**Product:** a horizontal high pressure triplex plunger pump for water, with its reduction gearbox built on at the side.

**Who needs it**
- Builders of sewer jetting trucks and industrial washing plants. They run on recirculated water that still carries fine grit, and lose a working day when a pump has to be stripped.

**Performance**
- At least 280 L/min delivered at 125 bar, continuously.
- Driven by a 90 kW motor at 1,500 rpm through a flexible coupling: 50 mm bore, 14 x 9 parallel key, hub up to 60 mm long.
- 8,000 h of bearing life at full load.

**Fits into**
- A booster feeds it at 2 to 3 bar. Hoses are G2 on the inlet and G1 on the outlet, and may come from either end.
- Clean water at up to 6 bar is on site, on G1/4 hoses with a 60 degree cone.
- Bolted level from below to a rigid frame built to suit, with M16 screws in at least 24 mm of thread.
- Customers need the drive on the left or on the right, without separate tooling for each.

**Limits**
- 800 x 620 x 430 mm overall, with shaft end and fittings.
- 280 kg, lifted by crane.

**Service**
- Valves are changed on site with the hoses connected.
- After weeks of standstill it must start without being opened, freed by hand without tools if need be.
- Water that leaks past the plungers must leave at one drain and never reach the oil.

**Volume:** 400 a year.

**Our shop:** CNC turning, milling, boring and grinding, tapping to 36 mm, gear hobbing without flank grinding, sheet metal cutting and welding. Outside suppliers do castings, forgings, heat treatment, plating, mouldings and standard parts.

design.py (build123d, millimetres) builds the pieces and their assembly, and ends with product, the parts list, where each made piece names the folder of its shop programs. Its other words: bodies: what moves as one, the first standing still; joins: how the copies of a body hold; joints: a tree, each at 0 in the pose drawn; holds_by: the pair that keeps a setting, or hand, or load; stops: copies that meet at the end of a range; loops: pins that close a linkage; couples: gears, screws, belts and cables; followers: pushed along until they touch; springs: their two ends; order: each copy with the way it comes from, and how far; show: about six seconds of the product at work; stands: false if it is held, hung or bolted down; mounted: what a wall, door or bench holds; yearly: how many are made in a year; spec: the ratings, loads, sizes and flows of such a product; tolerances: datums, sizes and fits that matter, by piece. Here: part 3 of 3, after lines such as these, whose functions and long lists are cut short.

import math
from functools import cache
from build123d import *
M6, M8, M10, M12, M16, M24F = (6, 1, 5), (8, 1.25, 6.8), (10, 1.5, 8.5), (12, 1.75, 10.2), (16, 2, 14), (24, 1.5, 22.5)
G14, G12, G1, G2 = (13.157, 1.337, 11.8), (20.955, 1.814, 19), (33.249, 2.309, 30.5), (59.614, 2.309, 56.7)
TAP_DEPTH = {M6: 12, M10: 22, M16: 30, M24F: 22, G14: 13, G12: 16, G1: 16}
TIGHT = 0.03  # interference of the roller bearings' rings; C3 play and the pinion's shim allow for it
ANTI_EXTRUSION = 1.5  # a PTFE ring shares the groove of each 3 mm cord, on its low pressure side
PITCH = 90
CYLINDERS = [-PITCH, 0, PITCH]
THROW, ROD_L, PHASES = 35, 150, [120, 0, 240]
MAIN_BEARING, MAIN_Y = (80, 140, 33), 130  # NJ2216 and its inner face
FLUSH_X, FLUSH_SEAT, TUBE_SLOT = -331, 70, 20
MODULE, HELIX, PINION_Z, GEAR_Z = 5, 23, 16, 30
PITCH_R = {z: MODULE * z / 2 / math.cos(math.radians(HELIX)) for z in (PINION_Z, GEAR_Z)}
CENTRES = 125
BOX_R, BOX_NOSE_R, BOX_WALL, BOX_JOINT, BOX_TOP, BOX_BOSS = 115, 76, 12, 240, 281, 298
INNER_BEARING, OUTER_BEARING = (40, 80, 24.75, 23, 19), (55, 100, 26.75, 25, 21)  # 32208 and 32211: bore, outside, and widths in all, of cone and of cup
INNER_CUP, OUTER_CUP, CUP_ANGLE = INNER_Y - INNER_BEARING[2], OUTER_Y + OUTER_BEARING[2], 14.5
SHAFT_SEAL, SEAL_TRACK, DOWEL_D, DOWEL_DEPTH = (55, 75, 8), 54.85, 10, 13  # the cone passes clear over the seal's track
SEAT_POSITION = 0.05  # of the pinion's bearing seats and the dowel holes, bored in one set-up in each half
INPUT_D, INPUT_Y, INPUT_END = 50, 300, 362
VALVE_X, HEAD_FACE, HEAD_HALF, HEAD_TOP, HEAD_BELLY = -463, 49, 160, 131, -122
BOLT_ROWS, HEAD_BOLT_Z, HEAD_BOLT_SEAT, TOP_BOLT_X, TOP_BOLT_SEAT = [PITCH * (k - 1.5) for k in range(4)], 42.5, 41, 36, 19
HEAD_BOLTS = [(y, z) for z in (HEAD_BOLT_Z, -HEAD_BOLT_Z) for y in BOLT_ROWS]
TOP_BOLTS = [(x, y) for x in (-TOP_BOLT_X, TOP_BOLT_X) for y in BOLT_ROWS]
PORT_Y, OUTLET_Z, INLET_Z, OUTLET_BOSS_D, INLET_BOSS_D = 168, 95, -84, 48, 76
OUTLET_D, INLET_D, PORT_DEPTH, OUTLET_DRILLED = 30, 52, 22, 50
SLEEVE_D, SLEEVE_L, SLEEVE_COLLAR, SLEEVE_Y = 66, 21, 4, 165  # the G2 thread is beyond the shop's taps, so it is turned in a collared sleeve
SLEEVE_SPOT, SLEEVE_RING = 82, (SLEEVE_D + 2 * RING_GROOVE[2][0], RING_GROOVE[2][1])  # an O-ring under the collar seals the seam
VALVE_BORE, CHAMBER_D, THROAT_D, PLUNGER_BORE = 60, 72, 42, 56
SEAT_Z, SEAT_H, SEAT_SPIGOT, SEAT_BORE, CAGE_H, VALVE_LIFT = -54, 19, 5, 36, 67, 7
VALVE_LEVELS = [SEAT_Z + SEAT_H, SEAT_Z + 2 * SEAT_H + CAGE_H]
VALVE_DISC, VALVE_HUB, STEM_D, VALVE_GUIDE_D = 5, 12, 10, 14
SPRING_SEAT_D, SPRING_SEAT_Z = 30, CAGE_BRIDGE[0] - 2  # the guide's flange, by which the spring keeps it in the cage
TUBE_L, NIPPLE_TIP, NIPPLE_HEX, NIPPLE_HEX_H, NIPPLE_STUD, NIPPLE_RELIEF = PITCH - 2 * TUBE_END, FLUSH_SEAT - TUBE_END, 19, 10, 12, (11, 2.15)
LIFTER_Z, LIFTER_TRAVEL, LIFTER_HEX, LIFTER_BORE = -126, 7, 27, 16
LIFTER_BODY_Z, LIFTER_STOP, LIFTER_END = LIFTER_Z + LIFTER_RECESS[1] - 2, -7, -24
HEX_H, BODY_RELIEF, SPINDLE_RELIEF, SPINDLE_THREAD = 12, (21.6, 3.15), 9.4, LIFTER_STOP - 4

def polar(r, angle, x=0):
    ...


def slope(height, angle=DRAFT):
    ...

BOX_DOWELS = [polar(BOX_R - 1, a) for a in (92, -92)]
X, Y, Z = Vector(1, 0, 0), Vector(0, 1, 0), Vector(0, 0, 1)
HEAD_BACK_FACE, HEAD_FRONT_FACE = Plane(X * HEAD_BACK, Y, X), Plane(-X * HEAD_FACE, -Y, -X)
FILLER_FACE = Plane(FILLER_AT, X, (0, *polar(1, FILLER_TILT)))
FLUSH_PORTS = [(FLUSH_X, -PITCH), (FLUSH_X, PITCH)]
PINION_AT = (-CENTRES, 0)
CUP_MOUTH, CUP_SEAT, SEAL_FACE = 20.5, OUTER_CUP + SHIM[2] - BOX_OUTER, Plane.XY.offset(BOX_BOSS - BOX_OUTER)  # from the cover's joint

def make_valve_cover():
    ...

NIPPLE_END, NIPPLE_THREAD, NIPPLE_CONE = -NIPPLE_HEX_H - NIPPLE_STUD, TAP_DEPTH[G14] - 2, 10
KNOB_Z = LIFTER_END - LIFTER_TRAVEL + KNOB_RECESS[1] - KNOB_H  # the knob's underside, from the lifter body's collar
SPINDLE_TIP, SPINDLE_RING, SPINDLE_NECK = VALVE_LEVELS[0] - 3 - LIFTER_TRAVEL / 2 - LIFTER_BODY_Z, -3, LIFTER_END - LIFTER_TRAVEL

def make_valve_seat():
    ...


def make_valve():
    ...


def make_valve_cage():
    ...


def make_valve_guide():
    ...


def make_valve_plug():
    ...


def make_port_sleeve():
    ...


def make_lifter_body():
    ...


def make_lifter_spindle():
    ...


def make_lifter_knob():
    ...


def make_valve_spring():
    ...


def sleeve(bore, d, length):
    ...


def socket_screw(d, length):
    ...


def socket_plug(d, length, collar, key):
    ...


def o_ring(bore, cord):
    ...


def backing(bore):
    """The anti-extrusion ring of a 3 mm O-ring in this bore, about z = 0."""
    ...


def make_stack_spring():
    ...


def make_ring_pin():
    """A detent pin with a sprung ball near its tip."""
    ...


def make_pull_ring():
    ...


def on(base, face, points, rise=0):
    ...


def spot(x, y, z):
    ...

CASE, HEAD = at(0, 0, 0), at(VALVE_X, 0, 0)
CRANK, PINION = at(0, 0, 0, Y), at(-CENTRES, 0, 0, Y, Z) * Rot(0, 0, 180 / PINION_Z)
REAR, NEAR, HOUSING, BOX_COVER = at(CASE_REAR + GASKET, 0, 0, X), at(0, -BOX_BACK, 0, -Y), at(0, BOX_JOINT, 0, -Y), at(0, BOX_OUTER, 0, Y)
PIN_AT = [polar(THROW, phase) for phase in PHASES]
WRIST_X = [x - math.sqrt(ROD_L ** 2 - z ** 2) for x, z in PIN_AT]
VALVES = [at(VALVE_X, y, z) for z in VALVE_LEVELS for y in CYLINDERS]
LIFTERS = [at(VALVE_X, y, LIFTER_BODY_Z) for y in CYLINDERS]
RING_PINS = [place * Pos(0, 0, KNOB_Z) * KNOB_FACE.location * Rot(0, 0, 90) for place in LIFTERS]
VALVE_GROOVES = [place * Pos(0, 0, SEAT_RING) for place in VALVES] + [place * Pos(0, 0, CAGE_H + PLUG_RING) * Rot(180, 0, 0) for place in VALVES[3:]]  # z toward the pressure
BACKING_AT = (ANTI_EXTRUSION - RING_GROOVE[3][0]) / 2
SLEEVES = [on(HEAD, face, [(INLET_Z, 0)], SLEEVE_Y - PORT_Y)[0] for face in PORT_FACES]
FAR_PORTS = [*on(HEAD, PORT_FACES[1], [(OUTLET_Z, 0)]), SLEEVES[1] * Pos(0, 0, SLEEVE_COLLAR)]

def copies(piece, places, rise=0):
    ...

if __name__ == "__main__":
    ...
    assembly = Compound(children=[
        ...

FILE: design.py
        *copies(socket_screw(16, 160), on(HEAD, HEAD_FRONT_FACE, HEAD_BOLTS), HEAD_BOLT_SEAT - HEAD_FACE),  # Head screw
        *copies(make_valve_cover(), [HEAD], HEAD_TOP),  # Valve cover

        *copies(socket_screw(16, 45), on(HEAD, Plane.XY, TOP_BOLTS), HEAD_TOP + TOP_BOLT_SEAT),  # Valve cover screw
        *copies(make_valve_seat(), VALVES),  # Valve seat
        *copies(make_valve(), VALVES),  # Valve
        *copies(make_valve_spring(), VALVES, VALVE_DISC),  # Valve spring

        *copies(make_valve_cage(), VALVES),  # Valve cage
        *copies(make_valve_guide(), VALVES),  # Valve guide
        *copies(make_valve_plug(), VALVES[3:], CAGE_H),  # Valve plug
        *copies(make_stack_spring(), VALVES[3:], CAGE_H),  # Stack spring
        *copies(o_ring(55, 3), VALVE_GROOVES, ANTI_EXTRUSION / 2),  # Valve O-ring
        *copies(backing(VALVE_BORE), VALVE_GROOVES, BACKING_AT),  # Valve anti-extrusion ring
        *copies(make_port_sleeve(), SLEEVES),  # Port sleeve
        *copies(o_ring(SLEEVE_D, 2), SLEEVES, -SLEEVE_RING[1] / 2),  # Sleeve O-ring
        FAR_PORTS[0] * Pos(0, 0, 2) * socket_plug(G1[0], 16, 39, 17),  # Outlet plug-1
        FAR_PORTS[1] * Pos(0, 0, 2) * socket_plug(G2[0], 20, 68, 32),  # Inlet plug-1
        FAR_PORTS[0] * sleeve(33.3, 39, 2),  # Outlet washer-1
        FAR_PORTS[1] * sleeve(60, 68, 2),  # Inlet washer-1
        *copies(make_lifter_body(), LIFTERS),  # Lifter body
        *copies(sleeve(24.2, 29, 2), LIFTERS),  # Lifter washer
        *copies(make_lifter_spindle(), LIFTERS),  # Lifter spindle
        *copies(o_ring(13, 2), LIFTERS, SPINDLE_RING),  # Lifter O-ring
        *copies(make_lifter_knob(), LIFTERS, KNOB_Z),  # Lifter knob
        *copies(make_ring_pin(), RING_PINS),  # Ring pin
        *copies(make_pull_ring(), RING_PINS),  # Pull ring
    ])


# ---------------------------------------------------------------- the product
IRON, DUCTILE, ALLOY, STAINLESS, HARD_STAINLESS, GEAR_STEEL = "cast iron", "ductile iron", "aluminium A356", "stainless steel 316", "stainless steel 420", "case-hardening steel 16MnCr5"
PAINT, NICKEL = "#2f5f9e paint", "nickel"
TEMPERED = HARD_STAINLESS  # cut from bar that is sold hardened and tempered, 1.4021+QT800
PLATE = "structural steel S355"  # the cold-forming grade S355MC
SPRING_WIRE = "stainless steel 304"
MADE = {
    "Crankcase": (IRON, PAINT), "Bearing cover": (ALLOY, PAINT), "Rear cover": (ALLOY, PAINT), "Inspection cover": (ALLOY, PAINT), "Drain cover": (ALLOY, PAINT),
    "Gearbox housing": (IRON, PAINT), "Gearbox cover": (IRON, PAINT), "Lifting bracket": (PLATE, "zinc steel"), "Rating plate": ("aluminium 5052-H32", "aluminium"),
    "Side gasket": ("card", "grey"), "Rear gasket": ("card", "grey"), "Inspection gasket": ("card", "grey"), "Gearbox gasket": ("card", "grey"),  # oil-proof gasket fibre
    "Pinion shaft": (GEAR_STEEL, "steel"), "Gear": (GEAR_STEEL, "steel"), "Gear spacer": ("steel C45", "steel"), "Gear retainer": ("steel C45", "steel"),
    "Crankshaft": ("alloy steel 42CrMo4", "steel"), "Connecting rod": (DUCTILE, "cast iron"), "Rod cap": (DUCTILE, "cast iron"), "Crosshead": (IRON, "cast iron"),
    "Wrist pin": (GEAR_STEEL, "steel"), "Guide rod": (HARD_STAINLESS, "stainless steel"), "Flinger": ("stainless steel 304", "stainless steel"),
    "Manifold": (DUCTILE, NICKEL), "Valve cover": ("cast steel", NICKEL), "Port sleeve": (STAINLESS, "stainless steel"),
    "Valve seat": (HARD_STAINLESS, "stainless steel"), "Valve": (HARD_STAINLESS, "stainless steel"), "Valve cage": (TEMPERED, "stainless steel"), "Valve guide": ("acetal (POM)", "white plastic"),
    "Valve spring": (SPRING_WIRE, "stainless steel"), "Valve plug": (STAINLESS, "stainless steel"), "Packing carrier": (TEMPERED, "stainless steel"),
    "Middle carrier": (TEMPERED, "stainless steel"), "Flushing tube": ("brass C360", "brass"), "Flushing nipple": ("brass C360", "brass"),
    "Support ring": ("phosphor bronze", "bronze"), "Backup ring": ("PTFE", "white plastic"), "Head ring": (STAINLESS, "stainless steel"), "Packing spring": (SPRING_WIRE, "stainless steel"),
    "Lifter body": ("brass C360", NICKEL), "Lifter spindle": (STAINLESS, "stainless steel"), "Lifter knob": ("acetal (POM)", "black plastic"),
}
STANDARD = {
    "Cover screw": "ISO4762 M10x25", "Rear screw": "ISO4762 M10x30", "Inspection screw": "ISO10642 M6x16", "Bracket screw": "ISO4762 M16x30", "Housing screw": "ISO4762 M10x30 with locking patch",
    "Gearbox screw": "ISO4762 M10x40", "Retainer screw": "ISO4017 M10x25 with locking patch", "Rod screw": "ISO4762 M10x50 10.9 with locking patch", "Plunger screw": "ISO4762 M10x120 A4 with locking patch",
    "Head screw": "ISO4762 M16x160 10.9", "Valve cover screw": "ISO4762 M16x45 10.9", "Dowel": "ISO2338 10x24", "Cap dowel": "ISO2338 4x12",
    "Flushing O-ring": "ORING 7.5x1.5", "Sleeve O-ring": "ORING 66x2", "Carrier O-ring": "ORING 77x3", "Valve O-ring": "ORING 55x3", "Lifter O-ring": "ORING 13x2",
}


def unit(name, material, finish, *threads):
    return {"bought": name, "material": material, "finish": finish, **({"threads": list(threads)} if threads else {})}


def thread(size, z0, z1, male=True):
    return {"male": male, "d": size[0], "pitch": size[1], "from": [0, 0, z0], "to": [0, 0, z1]}


def each(name, count=3, first=1):
    return [f"{name}-{k}" for k in range(first, first + count)]


def put(names, way=None, travel=60, **more):
    return {"put": [names] if isinstance(names, str) else names, **({"from": list(way), "travel": travel} if way else {}), **more}


pieces = {name: {"folder": name.lower().replace(" ", "_"), "material": material, "finish": finish} for name, (material, finish) in MADE.items()}
pieces |= {name: {"bought": size} for name, size in STANDARD.items()}
pieces |= {f"{name} bearing {part} ring": unit(f"{code}, {size[0]} x {size[1]} x {size[2]}", "bearing steel 100Cr6", "ground steel")
           for name, code, size in (("Main", "cylindrical roller bearing NJ2216 C3", MAIN_BEARING), ("Pinion", "taper roller bearing 32208", INNER_BEARING),
                                    ("Input", "taper roller bearing 32211", OUTER_BEARING)) for part in ("inner", "outer")}
pieces |= {
    "Hole plug": unit("ribbed push-in plug for M16 holes, 28 mm head", "HDPE", "black plastic"),
    "Filler cap": unit("oil filler and breather cap G1 with dipstick", "PA6", "black plastic", thread(G1, 0, -14)),
    "Filler seal": unit("flat seal 33 x 39 x 2, NBR", "rubber NBR", "black rubber"),
    "Oil plug": unit("hexagon plug G1/2, 27 across flats", "mild steel S235", NICKEL, thread(G12, 0, -12)),
    "Priming plug": unit("hexagon collar plug G1/2, 22 across flats", STAINLESS, "stainless steel", thread(G12, 0, -14)),
    "Plug washer": unit("flat sealing ring DIN 7603 21 x 26 x 1.5, copper, for G 1/2", "copper, annealed", "copper"),
    "Outlet plug": unit("screw plug DIN908 G1, steel, hexagon socket 17", "mild steel S235", NICKEL, thread(G1, 0, -16)),
    "Inlet plug": unit("screw plug DIN908 G2, steel, hexagon socket 32", "mild steel S235", NICKEL, thread(G2, 0, -20)),
    "Outlet washer": unit("flat sealing ring DIN 7603 33 x 39 x 2, copper, for M33", "copper, annealed", "copper"),
    "Inlet washer": unit("flat sealing ring DIN 7603 60 x 68 x 2, copper, for G 2", "copper, annealed", "copper"),
    "Lifter washer": unit("flat sealing ring DIN 7603 24 x 29 x 2, copper, for M24", "copper, annealed", "copper"),
    "Plunger washer": unit("flat sealing ring 10 x 18 x 1, copper", "copper, annealed", "copper"),
    "Input key": unit("parallel key DIN6885 A 14 x 9 x 56, steel C45", "steel C45", "bright steel"),
    "Gear key": unit("parallel key DIN6885 A 22 x 14 x 70, steel C45", "steel C45", "bright steel"),
    "Shaft seal": unit("rotary shaft seal 55 x 75 x 8, FKM", "rubber FKM", "black rubber"),
    "Oil seal": unit("rod oil seal 40 x 72 x 8, NBR", "rubber NBR", "black rubber"),
    "Low pressure seal": unit("U-cup rod seal 50 x 58 x 5.5, NBR", "rubber NBR", "black rubber"),
    "Packing": unit("fabric-reinforced plunger packing 50 x 63 x 15, NBR, 250 bar", "rubber NBR", "black rubber"),
    "Plunger": unit("ceramic plunger 50 x 117, polished alumina", "alumina ceramic", "white ceramic") | {"grams": 830},
    "Rod shell": unit("big-end bearing half shell 65 x 69 x 33 with tang and 0.05 crush, babbitt on steel", "babbitt-lined steel", "tin"),
    "Cap shell": unit("big-end bearing half shell 65 x 69 x 33 with tang, 0.05 crush, oil groove and two holes, babbitt on steel", "babbitt-lined steel", "tin"),
    "Shim": unit("shim ring 80 x 100 x 0.5, steel, DIN 988", "spring steel", "bright steel"),
    "Small end bush": unit("plain bearing bush ISO 4379 32 x 36 x 30 with oil groove and two holes, bronze", "phosphor bronze", "bronze"),
    "Circlip": unit("bore circlip DIN 472 32 x 1.2, groove 33.7 x 1.3", "spring steel", "blackened spring steel") | {"flexible": True},
    **{name: unit("detent pin 5 x 30 with ring, stainless, 12 kN double shear", "stainless steel 304", "stainless steel") for name in ("Ring pin", "Pull ring")},
    "Stub pin": unit("slotted spring pin ISO 8752 6 x 40, heavy duty, 26.04 kN", "spring steel", "oiled spring steel"),
    "Stack spring": unit("disc spring DIN 2093 B, 56 x 28.5 x 2, stainless, 4000 N", "stainless spring steel 301", "stainless steel"),
    "Valve anti-extrusion ring": unit("scarf-cut anti-extrusion ring 55.2 x 60 x 1.5, PTFE", "PTFE", "white plastic") | {"flexible": True},
    "Carrier anti-extrusion ring": unit("scarf-cut anti-extrusion ring 77.2 x 82 x 1.5, PTFE", "PTFE", "white plastic") | {"flexible": True},
}
pieces["Lifter body"]["threads"] = [thread(M24F, BODY_RELIEF[1], 16), thread(M12, LIFTER_END, LIFTER_STOP, False)]
pieces["Port sleeve"]["threads"] = [thread(G2, -SLEEVE_L, SLEEVE_COLLAR, False)]
pieces["Flushing nipple"]["threads"] = [thread(G14, NIPPLE_RELIEF[1], NIPPLE_THREAD), thread(G14, NIPPLE_END, -NIPPLE_HEX_H - NIPPLE_RELIEF[1])]
pieces["Lifter spindle"]["threads"] = [thread(M12, SPINDLE_NECK, SPINDLE_THREAD)]
pieces["Manifold"]["threads"] = [{"male": False, "d": M24F[0], "pitch": M24F[1], "from": [0, y, LIFTER_Z], "to": [0, y, INLET_Z - INLET_D / 2]} for y in CYLINDERS]
pieces["Crankcase"]["threads"] = [{"male": False, "d": G14[0], "pitch": G14[1], "from": [x, y, -FLUSH_SEAT], "to": [x, y, TAP_DEPTH[G14] - FLUSH_SEAT]} for x, y in FLUSH_PORTS]

N = (1, 2, 3)
ROD_SETS = {n: [f"Connecting rod-{n}", f"Small end bush-{n}", f"Rod shell-{n}"] for n in N}
SLIDER_SETS = {n: [f"Crosshead-{n}", f"Guide rod-{n}", f"Stub pin-{n}", f"Wrist pin-{n}", f"Circlip-{n}", f"Circlip-{n + 3}"] for n in N}
VALVE_NAMES = [f"{side} valve {n}" for side in ("inlet", "outlet") for n in N]
VALVE_AT = [(VALVE_X, y, z) for z in VALVE_LEVELS for y in CYLINDERS]
LIFTER_TURN = 360 * LIFTER_TRAVEL / M12[1]
ROD_WAYS = {n: Vector(x - wrist, 0, z).normalized() for n, (x, z), wrist in zip(N, PIN_AT, WRIST_X)}


def valve_steps(k):
    """A valve unit is pressed together on the bench, and goes down the bore as one."""
    return [{"group": f"cage {k}", "steps": [put(f"Valve cage-{k}"), put(f"Valve guide-{k}", -Z, 50)]},
            {"group": f"unit {k}", "steps": [put(f"Valve seat-{k}"), put(f"Valve anti-extrusion ring-{k}", -Z, 20), put(f"Valve O-ring-{k}", Z, 20), put(f"Valve-{k}", Z, 20), put(f"Valve spring-{k}", Z, 40), put(f"@cage {k}", Z, 50)]},
            put(f"@unit {k}", Z, 200)]


def plug_steps(n):
    return [put(f"Stack spring-{n}", Z, 30),
            {"group": f"plug {n}", "steps": [put(f"Valve plug-{n}"), put(f"Valve anti-extrusion ring-{n + 6}", Z, 15), put(f"Valve O-ring-{n + 6}", -Z, 30)]}, put(f"@plug {n}", Z, 35)]


def slider_steps(n):
    return [{"group": f"rod {n}", "steps": [put(f"Connecting rod-{n}"), put(f"Small end bush-{n}", Y, 40), put(f"Rod shell-{n}", ROD_WAYS[n], 40)]},
            {"group": f"slider {n}", "steps": [put(f"Crosshead-{n}"), put(f"Guide rod-{n}", -X, 25), put(f"Stub pin-{n}", Y, 60), put(f"@rod {n}", X, 70), put(f"Wrist pin-{n}", Y, 70), put(f"Circlip-{n}", Y, 20), put(f"Circlip-{n + 3}", -Y, 20)]},
            put(f"@slider {n}", path=[[103, 0, 0], [0, 0, -0.48 * PIN_AT[n - 1][1]], [400, 0, 0]])]


def cap_steps(n):
    way, z = ROD_WAYS[n], PIN_AT[n - 1][1]
    return [{"group": f"cap {n}", "steps": [put(f"Rod cap-{n}"), put(each("Cap dowel", 2, 2 * n - 1), -way, 15), put(f"Cap shell-{n}", -way, 40)]},
            put(f"@cap {n}", path=[list(way * 45), [0, 0, -z], [160, 0, 0]]), put(each("Rod screw", 2, 2 * n - 1), path=[list(way * 60), [25, 0, -1.1 * z], [160, 0, 0]])]


def carrier_steps(n):
    inside = [put(f"{name}-{n}", -X, 80) for name in ("Support ring", "Backup ring", "Packing", "Head ring")]
    body = ("Packing carrier-1", "Middle carrier-1", "Packing carrier-2")[n - 1]
    return {"group": f"carrier {n}", "steps": [put(body), put(f"Low pressure seal-{n}", X, 15), put(f"Carrier anti-extrusion ring-{n}", -X, 20), put(f"Carrier O-ring-{n}", -X, 20), *inside]}


def flushing_steps():
    """The tubes link the three carriers, which slide over the plungers together; the nipples plug in from below."""
    tubes = [{"group": f"tube {k}", "steps": [put(f"Flushing tube-{k}"), put(f"Flushing O-ring-{2 * k - 1}", -Y, 10), put(f"Flushing O-ring-{2 * k}", Y, 10)]} for k in (1, 2)]
    nipples = [{"group": f"nipple {k}", "steps": [put(f"Flushing nipple-{k}"), put(f"Flushing O-ring-{k + 4}", Z, 10)]} for k in (1, 2)]
    return [*map(carrier_steps, N), *tubes, *nipples,
            {"group": "carriers", "steps": [put("@carrier 1"), *[put(name, Y, 20) for name in ("@tube 1", "@carrier 2", "@tube 2", "@carrier 3")]]},
            put("@carriers", -X, 130), put("@nipple 1", -Z, 50), put("@nipple 2", -Z, 50)]


def lifter_steps(n):
    return [{"group": f"spindle {n}", "steps": [put(f"Lifter spindle-{n}"), put(f"Lifter O-ring-{n}", Z, 90)]},
            {"group": f"lifter {n}", "steps": [put(f"Lifter body-{n}"), put(f"@spindle {n}", Z, 80), put(f"Lifter washer-{n}", Z, 90)]}, put(f"@lifter {n}", -Z, 90)]


def main_bearing(k):
    return [f"Main bearing {part} ring-{k}" for part in ("inner", "outer")]


def box_tolerances(seat_d, seat_z, dowel_d):
    """Half of the gearbox is measured from its joint and dowel holes, which line up the pinion's two bearings."""
    dowels = [[x, y, DOWEL_DEPTH / 2] for x, y in BOX_DOWELS]
    bores = [([*PINION_AT, seat_z], seat_d), *[(point, dowel_d) for point in dowels]]
    return {"general": "ISO 2768-mK", "datums": [[*polar(BOX_R - BOX_WALL / 2, 30), 0], *dowels],
            "features": [{"at": point, "d": d, "size": "H7", "position": SEAT_POSITION} for point, d in bores]}


product = {
    "name": "High pressure triplex plunger pump",
    "yearly": 400,
    "pieces": pieces,
    "bodies": {
        "frame": ["Crankcase-1"],
        "pinion": ["Pinion shaft-1", "Input key-1", "Pinion bearing inner ring-1", "Input bearing inner ring-1"],
        "crank": ["Crankshaft-1", "Gear-1", "Gear key-1", "Gear spacer-1", "Gear retainer-1", *each("Retainer screw", 2), *each("Main bearing inner ring", 2)],
        **{f"rod {n}": [*ROD_SETS[n], f"Rod cap-{n}", f"Cap shell-{n}", *each("Rod screw", 2, 2 * n - 1), *each("Cap dowel", 2, 2 * n - 1)] for n in N},
        **{f"plunger {n}": SLIDER_SETS[n] + [f"{name}-{n}" for name in ("Flinger", "Plunger", "Plunger washer", "Plunger screw")] for n in N},
        **{name: [f"Valve-{k}"] for k, name in enumerate(VALVE_NAMES, 1)},
        **{f"lifter {n}": [f"{name}-{n}" for name in ("Lifter spindle", "Lifter O-ring", "Lifter knob", "Ring pin", "Pull ring")] for n in N},  # the pull rings swing in their eyes
    },
    "joins": [
        ["Rating plate-1", "Crankcase-1", "glue"], ["Shaft seal-1", "Gearbox cover-1", "press"], ["Input key-1", "Pinion shaft-1", "press"],
        *[[name, "Crankcase-1", "press"] for name in each("Hole plug", 6) + each("Oil seal")],
        *[[name, "Gearbox housing-1", "press"] for name in each("Dowel", 2)],
        *[[name, "Manifold-1", "press"] for name in each("Port sleeve", 2)],  # knurled
        *[[name, f"Rod cap-{n}", "press"] for n in N for name in each("Cap dowel", 2, 2 * n - 1)],
        *[[name, "Crankshaft-1", "press"] for name in each("Main bearing inner ring", 2)],
        *[[f"{name} bearing inner ring-1", "Pinion shaft-1", "press"] for name in ("Pinion", "Input")],
        *[[f"{a}-{n}", f"{b}-{n}", how] for n in N for a, b, how in (("Stub pin", "Guide rod", "press"), ("Stub pin", "Crosshead", "press"), ("Small end bush", "Connecting rod", "press"), ("Ring pin", "Lifter knob", "snap"))],
        *[[f"Valve {name}-{k}", f"Valve cage-{k}", "press"] for name in ("guide", "seat") for k in range(1, 7)],
        *[[name, "Crankcase-1", "press"] for name in each("Main bearing outer ring", 2)],
        ["Pinion bearing outer ring-1", "Gearbox housing-1", "press"], ["Input bearing outer ring-1", "Gearbox cover-1", "press"],
    ],
    "joints": [
        {"name": "input", "type": "hinge", "on": "frame", "moves": "pinion", "at": spot(-CENTRES, INPUT_Y, 0), "axis": [0, 1, 0]},
        {"name": "crank", "type": "hinge", "on": "frame", "moves": "crank", "at": spot(0, 0, 0), "axis": [0, 1, 0]},
        *[{"name": f"big end {n}", "type": "hinge", "on": "crank", "moves": f"rod {n}", "at": spot(x, y, z), "axis": [0, 1, 0]} for n, (x, z), y in zip(N, PIN_AT, CYLINDERS)],
        *[{"name": f"stroke {n}", "type": "slide", "on": "frame", "moves": f"plunger {n}", "at": spot(x, y, 0), "axis": [1, 0, 0], "range": [-ROD_L - THROW - x, THROW - ROD_L - x]} for n, x, y in zip(N, WRIST_X, CYLINDERS)],
        *[{"name": name, "type": "slide", "on": "frame", "moves": name, "at": spot(*p), "axis": [0, 0, 1], "range": [0, VALVE_LIFT]} for name, p in zip(VALVE_NAMES, VALVE_AT)],
        *[{"name": f"lifter {n}", "type": "screw", "on": "frame", "moves": f"lifter {n}", "at": spot(VALVE_X, y, LIFTER_Z), "axis": [0, 0, 1], "pitch": M12[1], "range": [0, LIFTER_TURN],
           "holds_by": [f"Lifter O-ring-{n}", f"Lifter body-{n}"]} for n, y in zip(N, CYLINDERS)],
    ],
    "loops": [{"between": [f"rod {n}", f"plunger {n}"], "at": spot(x, y, 0), "axis": [0, 1, 0]} for n, x, y in zip(N, WRIST_X, CYLINDERS)],
    "couples": [{"follows": "crank", "drive": "input", "ratio": -PINION_Z / GEAR_Z, "between": ["Gear-1", "Pinion shaft-1"]}],
    "followers": [{"joint": f"inlet valve {n}", "between": [f"Valve-{n}", f"Lifter spindle-{n}"], "toward": -1} for n in N],
    "stops": [
        *[{"joint": name, "at": lift, "between": [f"Valve-{k}", f"{stop}-{k}"]} for k, name in enumerate(VALVE_NAMES, 1) for lift, stop in ((0, "Valve seat"), (VALVE_LIFT, "Valve guide"))],
        *[{"joint": f"lifter {n}", "at": turn, "between": [f"{stop}-{n}", f"Lifter body-{n}"]} for n in N for turn, stop in ((0, "Lifter spindle"), (LIFTER_TURN, "Lifter knob"))],
    ],
    "springs": [{"copy": f"Valve spring-{k}", "from": [name, spot(x, y, z + VALVE_DISC)], "to": ["frame", spot(x, y, z + SPRING_SEAT_Z)]} for k, (name, (x, y, z)) in enumerate(zip(VALVE_NAMES, VALVE_AT), 1)],
    "order": [
        put("Crankcase-1"),
        *[step for n in N for step in slider_steps(n)],
        put("Crankshaft-1", Y, 350, aside={name: [-69 - x, 0, 0] for n, (x, z) in zip(N, PIN_AT) for name in ROD_SETS[n] + SLIDER_SETS[n]}),
        put(main_bearing(1), -Y), put(main_bearing(2), Y, 140), put("Side gasket-1", -Y), put("Bearing cover-1", -Y), put(each("Cover screw", 8), -Y),
        put("Side gasket-2", Y, 100), put("Gearbox housing-1", Y, 110), put(each("Housing screw", 8), Y, 100),
        *[step for n in N for step in cap_steps(n)],
        put("Pinion bearing outer ring-1", Y, 80), put("Gear spacer-1", Y, 110), put("Gear key-1", X, 12, path=[[12, 0, 0], [0, 90, 0]]), put("Gear-1", Y, 90), put("Gear retainer-1", Y, 20), put(each("Retainer screw", 2), Y, 40),
        {"group": "pinion", "steps": [put("Pinion shaft-1"), put("Pinion bearing inner ring-1", -Y, 30), put("Input bearing inner ring-1", Y, 110)]},
        put("@pinion", Y, 90, lead=2 * math.pi * PITCH_R[PINION_Z] / slope(1, HELIX), at=spot(-CENTRES, 0, 0)),
        {"group": "gearbox cover", "steps": [put("Gearbox cover-1"), put("Shim-1", -Y), put("Input bearing outer ring-1", -Y)]},
        put(each("Dowel", 2), Y, 20), put("Gearbox gasket-1", Y, 130), put("@gearbox cover", Y, 130), put(each("Gearbox screw", 7), Y), put("Shaft seal-1", Y, 80), put("Input key-1", Plane(PINION).x_dir, 15),
        put(each("Oil seal"), -X, 150), put(each("Flinger"), -X, 150), put(each("Plunger"), -X, 150), put(each("Plunger washer"), -X, 50), put(each("Plunger screw"), -X, 150),
        *flushing_steps(), put(each("Packing spring"), -X, 80),

        {"group": "head", "steps": [
            put("Manifold-1"), *[put(f"{name}-{k}", way, 30) for k, way in ((1, -Y), (2, Y)) for name in ("Sleeve O-ring", "Port sleeve")],
            *[step for k in range(1, 7) for step in valve_steps(k)],
            *[step for n in N for step in plug_steps(n)],
            put("Valve cover-1", Z, 20), put(each("Valve cover screw", 8), Z), *[step for n in N for step in lifter_steps(n)],
            put(each("Lifter knob"), -Z, 50), *[put([f"Ring pin-{n}", f"Pull ring-{n}"], -X) for n in N], put(each("Plug washer", 3, 3), -X, 20), put(each("Priming plug"), -X, 30),
            put(["Outlet washer-1", "Inlet washer-1"], Y, 10), put(["Outlet plug-1", "Inlet plug-1"], Y, 30)]},
        put("@head", -X, 80), put(each("Head screw", 8), -X, 170),
        put("Rear gasket-1", X, 20), put("Rear cover-1", X, 20), put(each("Rear screw", 6), X), *[put(name, Plane(REAR * FILLER_FACE.location).z_dir, 140) for name in ("Filler seal-1", "Filler cap-1")],
        *[step for k, way in ((1, Z), (2, -Z)) for step in (put(f"Inspection gasket-{k}", way), put(("Inspection cover-1", "Drain cover-1")[k - 1], way), put(each("Inspection screw", 2, 2 * k - 1), way))],
        put(each("Plug washer", 2), -Y, 20), put(each("Oil plug", 2), -Y, 30), put(each("Lifting bracket", 2), Z, 20), put(each("Bracket screw", 2), Z), put(each("Hole plug", 6), Z, 20), put("Rating plate-1", Z, 10),
    ],
    "show": [{"move": {f"lifter {n}": LIFTER_TURN for n in N}, "seconds": 1.2}, {"move": {f"lifter {n}": 0 for n in N}, "seconds": 1.2}, {"move": {"input": 720 * GEAR_Z / PINION_Z}, "seconds": 4, "steady": True}],
    "spec": {
        "grams": 245000,
        "mates": [["Port sleeve-1", "G2"], ["Manifold-1", "G1"], ["Crankcase-1", "M16"], ["Flushing nipple-1", "G1/4"]],
        "work": [{"drive": "input", "by": "motor", "out": "stroke 2", "travel": 2 * THROW, "newtons": 27100},
                 {"drive": "lifter 2", "by": "hand", "out": "inlet valve 2", "travel": LIFTER_TRAVEL / 2}],
        "loads": [{"in": "Manifold-1", "bar": 138}, {"joint": "input", "newton_metres": 540}, *[{"on": name, "newtons": 1200, "way": [0, 0, 1]} for name in each("Lifting bracket", 2)]],
        "flows": [{"of": "water", "bar": 138, "in": spot(VALVE_X, 10 - PORT_Y, INLET_Z), "out": spot(VALVE_X, 10 - PORT_Y, OUTLET_Z),
                   "open": {name: VALVE_LIFT for name in VALVE_NAMES}, "shut": {name: 0 for name in VALVE_NAMES}},
                  {"of": "water", "bar": 6, "in": spot(FLUSH_X, -PITCH, NIPPLE_END + 5 - FLUSH_SEAT), "out": spot(FLUSH_X, PITCH, NIPPLE_END + 5 - FLUSH_SEAT)}],
    },
    "tolerances": {"Gearbox housing": box_tolerances(INNER_BEARING[1] - TIGHT, BOX_JOINT - INNER_CUP - INNER_BEARING[4] / 2, DOWEL_D),
                   "Gearbox cover": box_tolerances(OUTER_BEARING[1] - TIGHT, CUP_SEAT - OUTER_BEARING[4] / 2, DOWEL_D + 0.03)},
    "stands": False,
    "mounted": ["Crankcase-1"],  # bolted down by its lower bosses, with the head and its knobs over the edge of the base
}
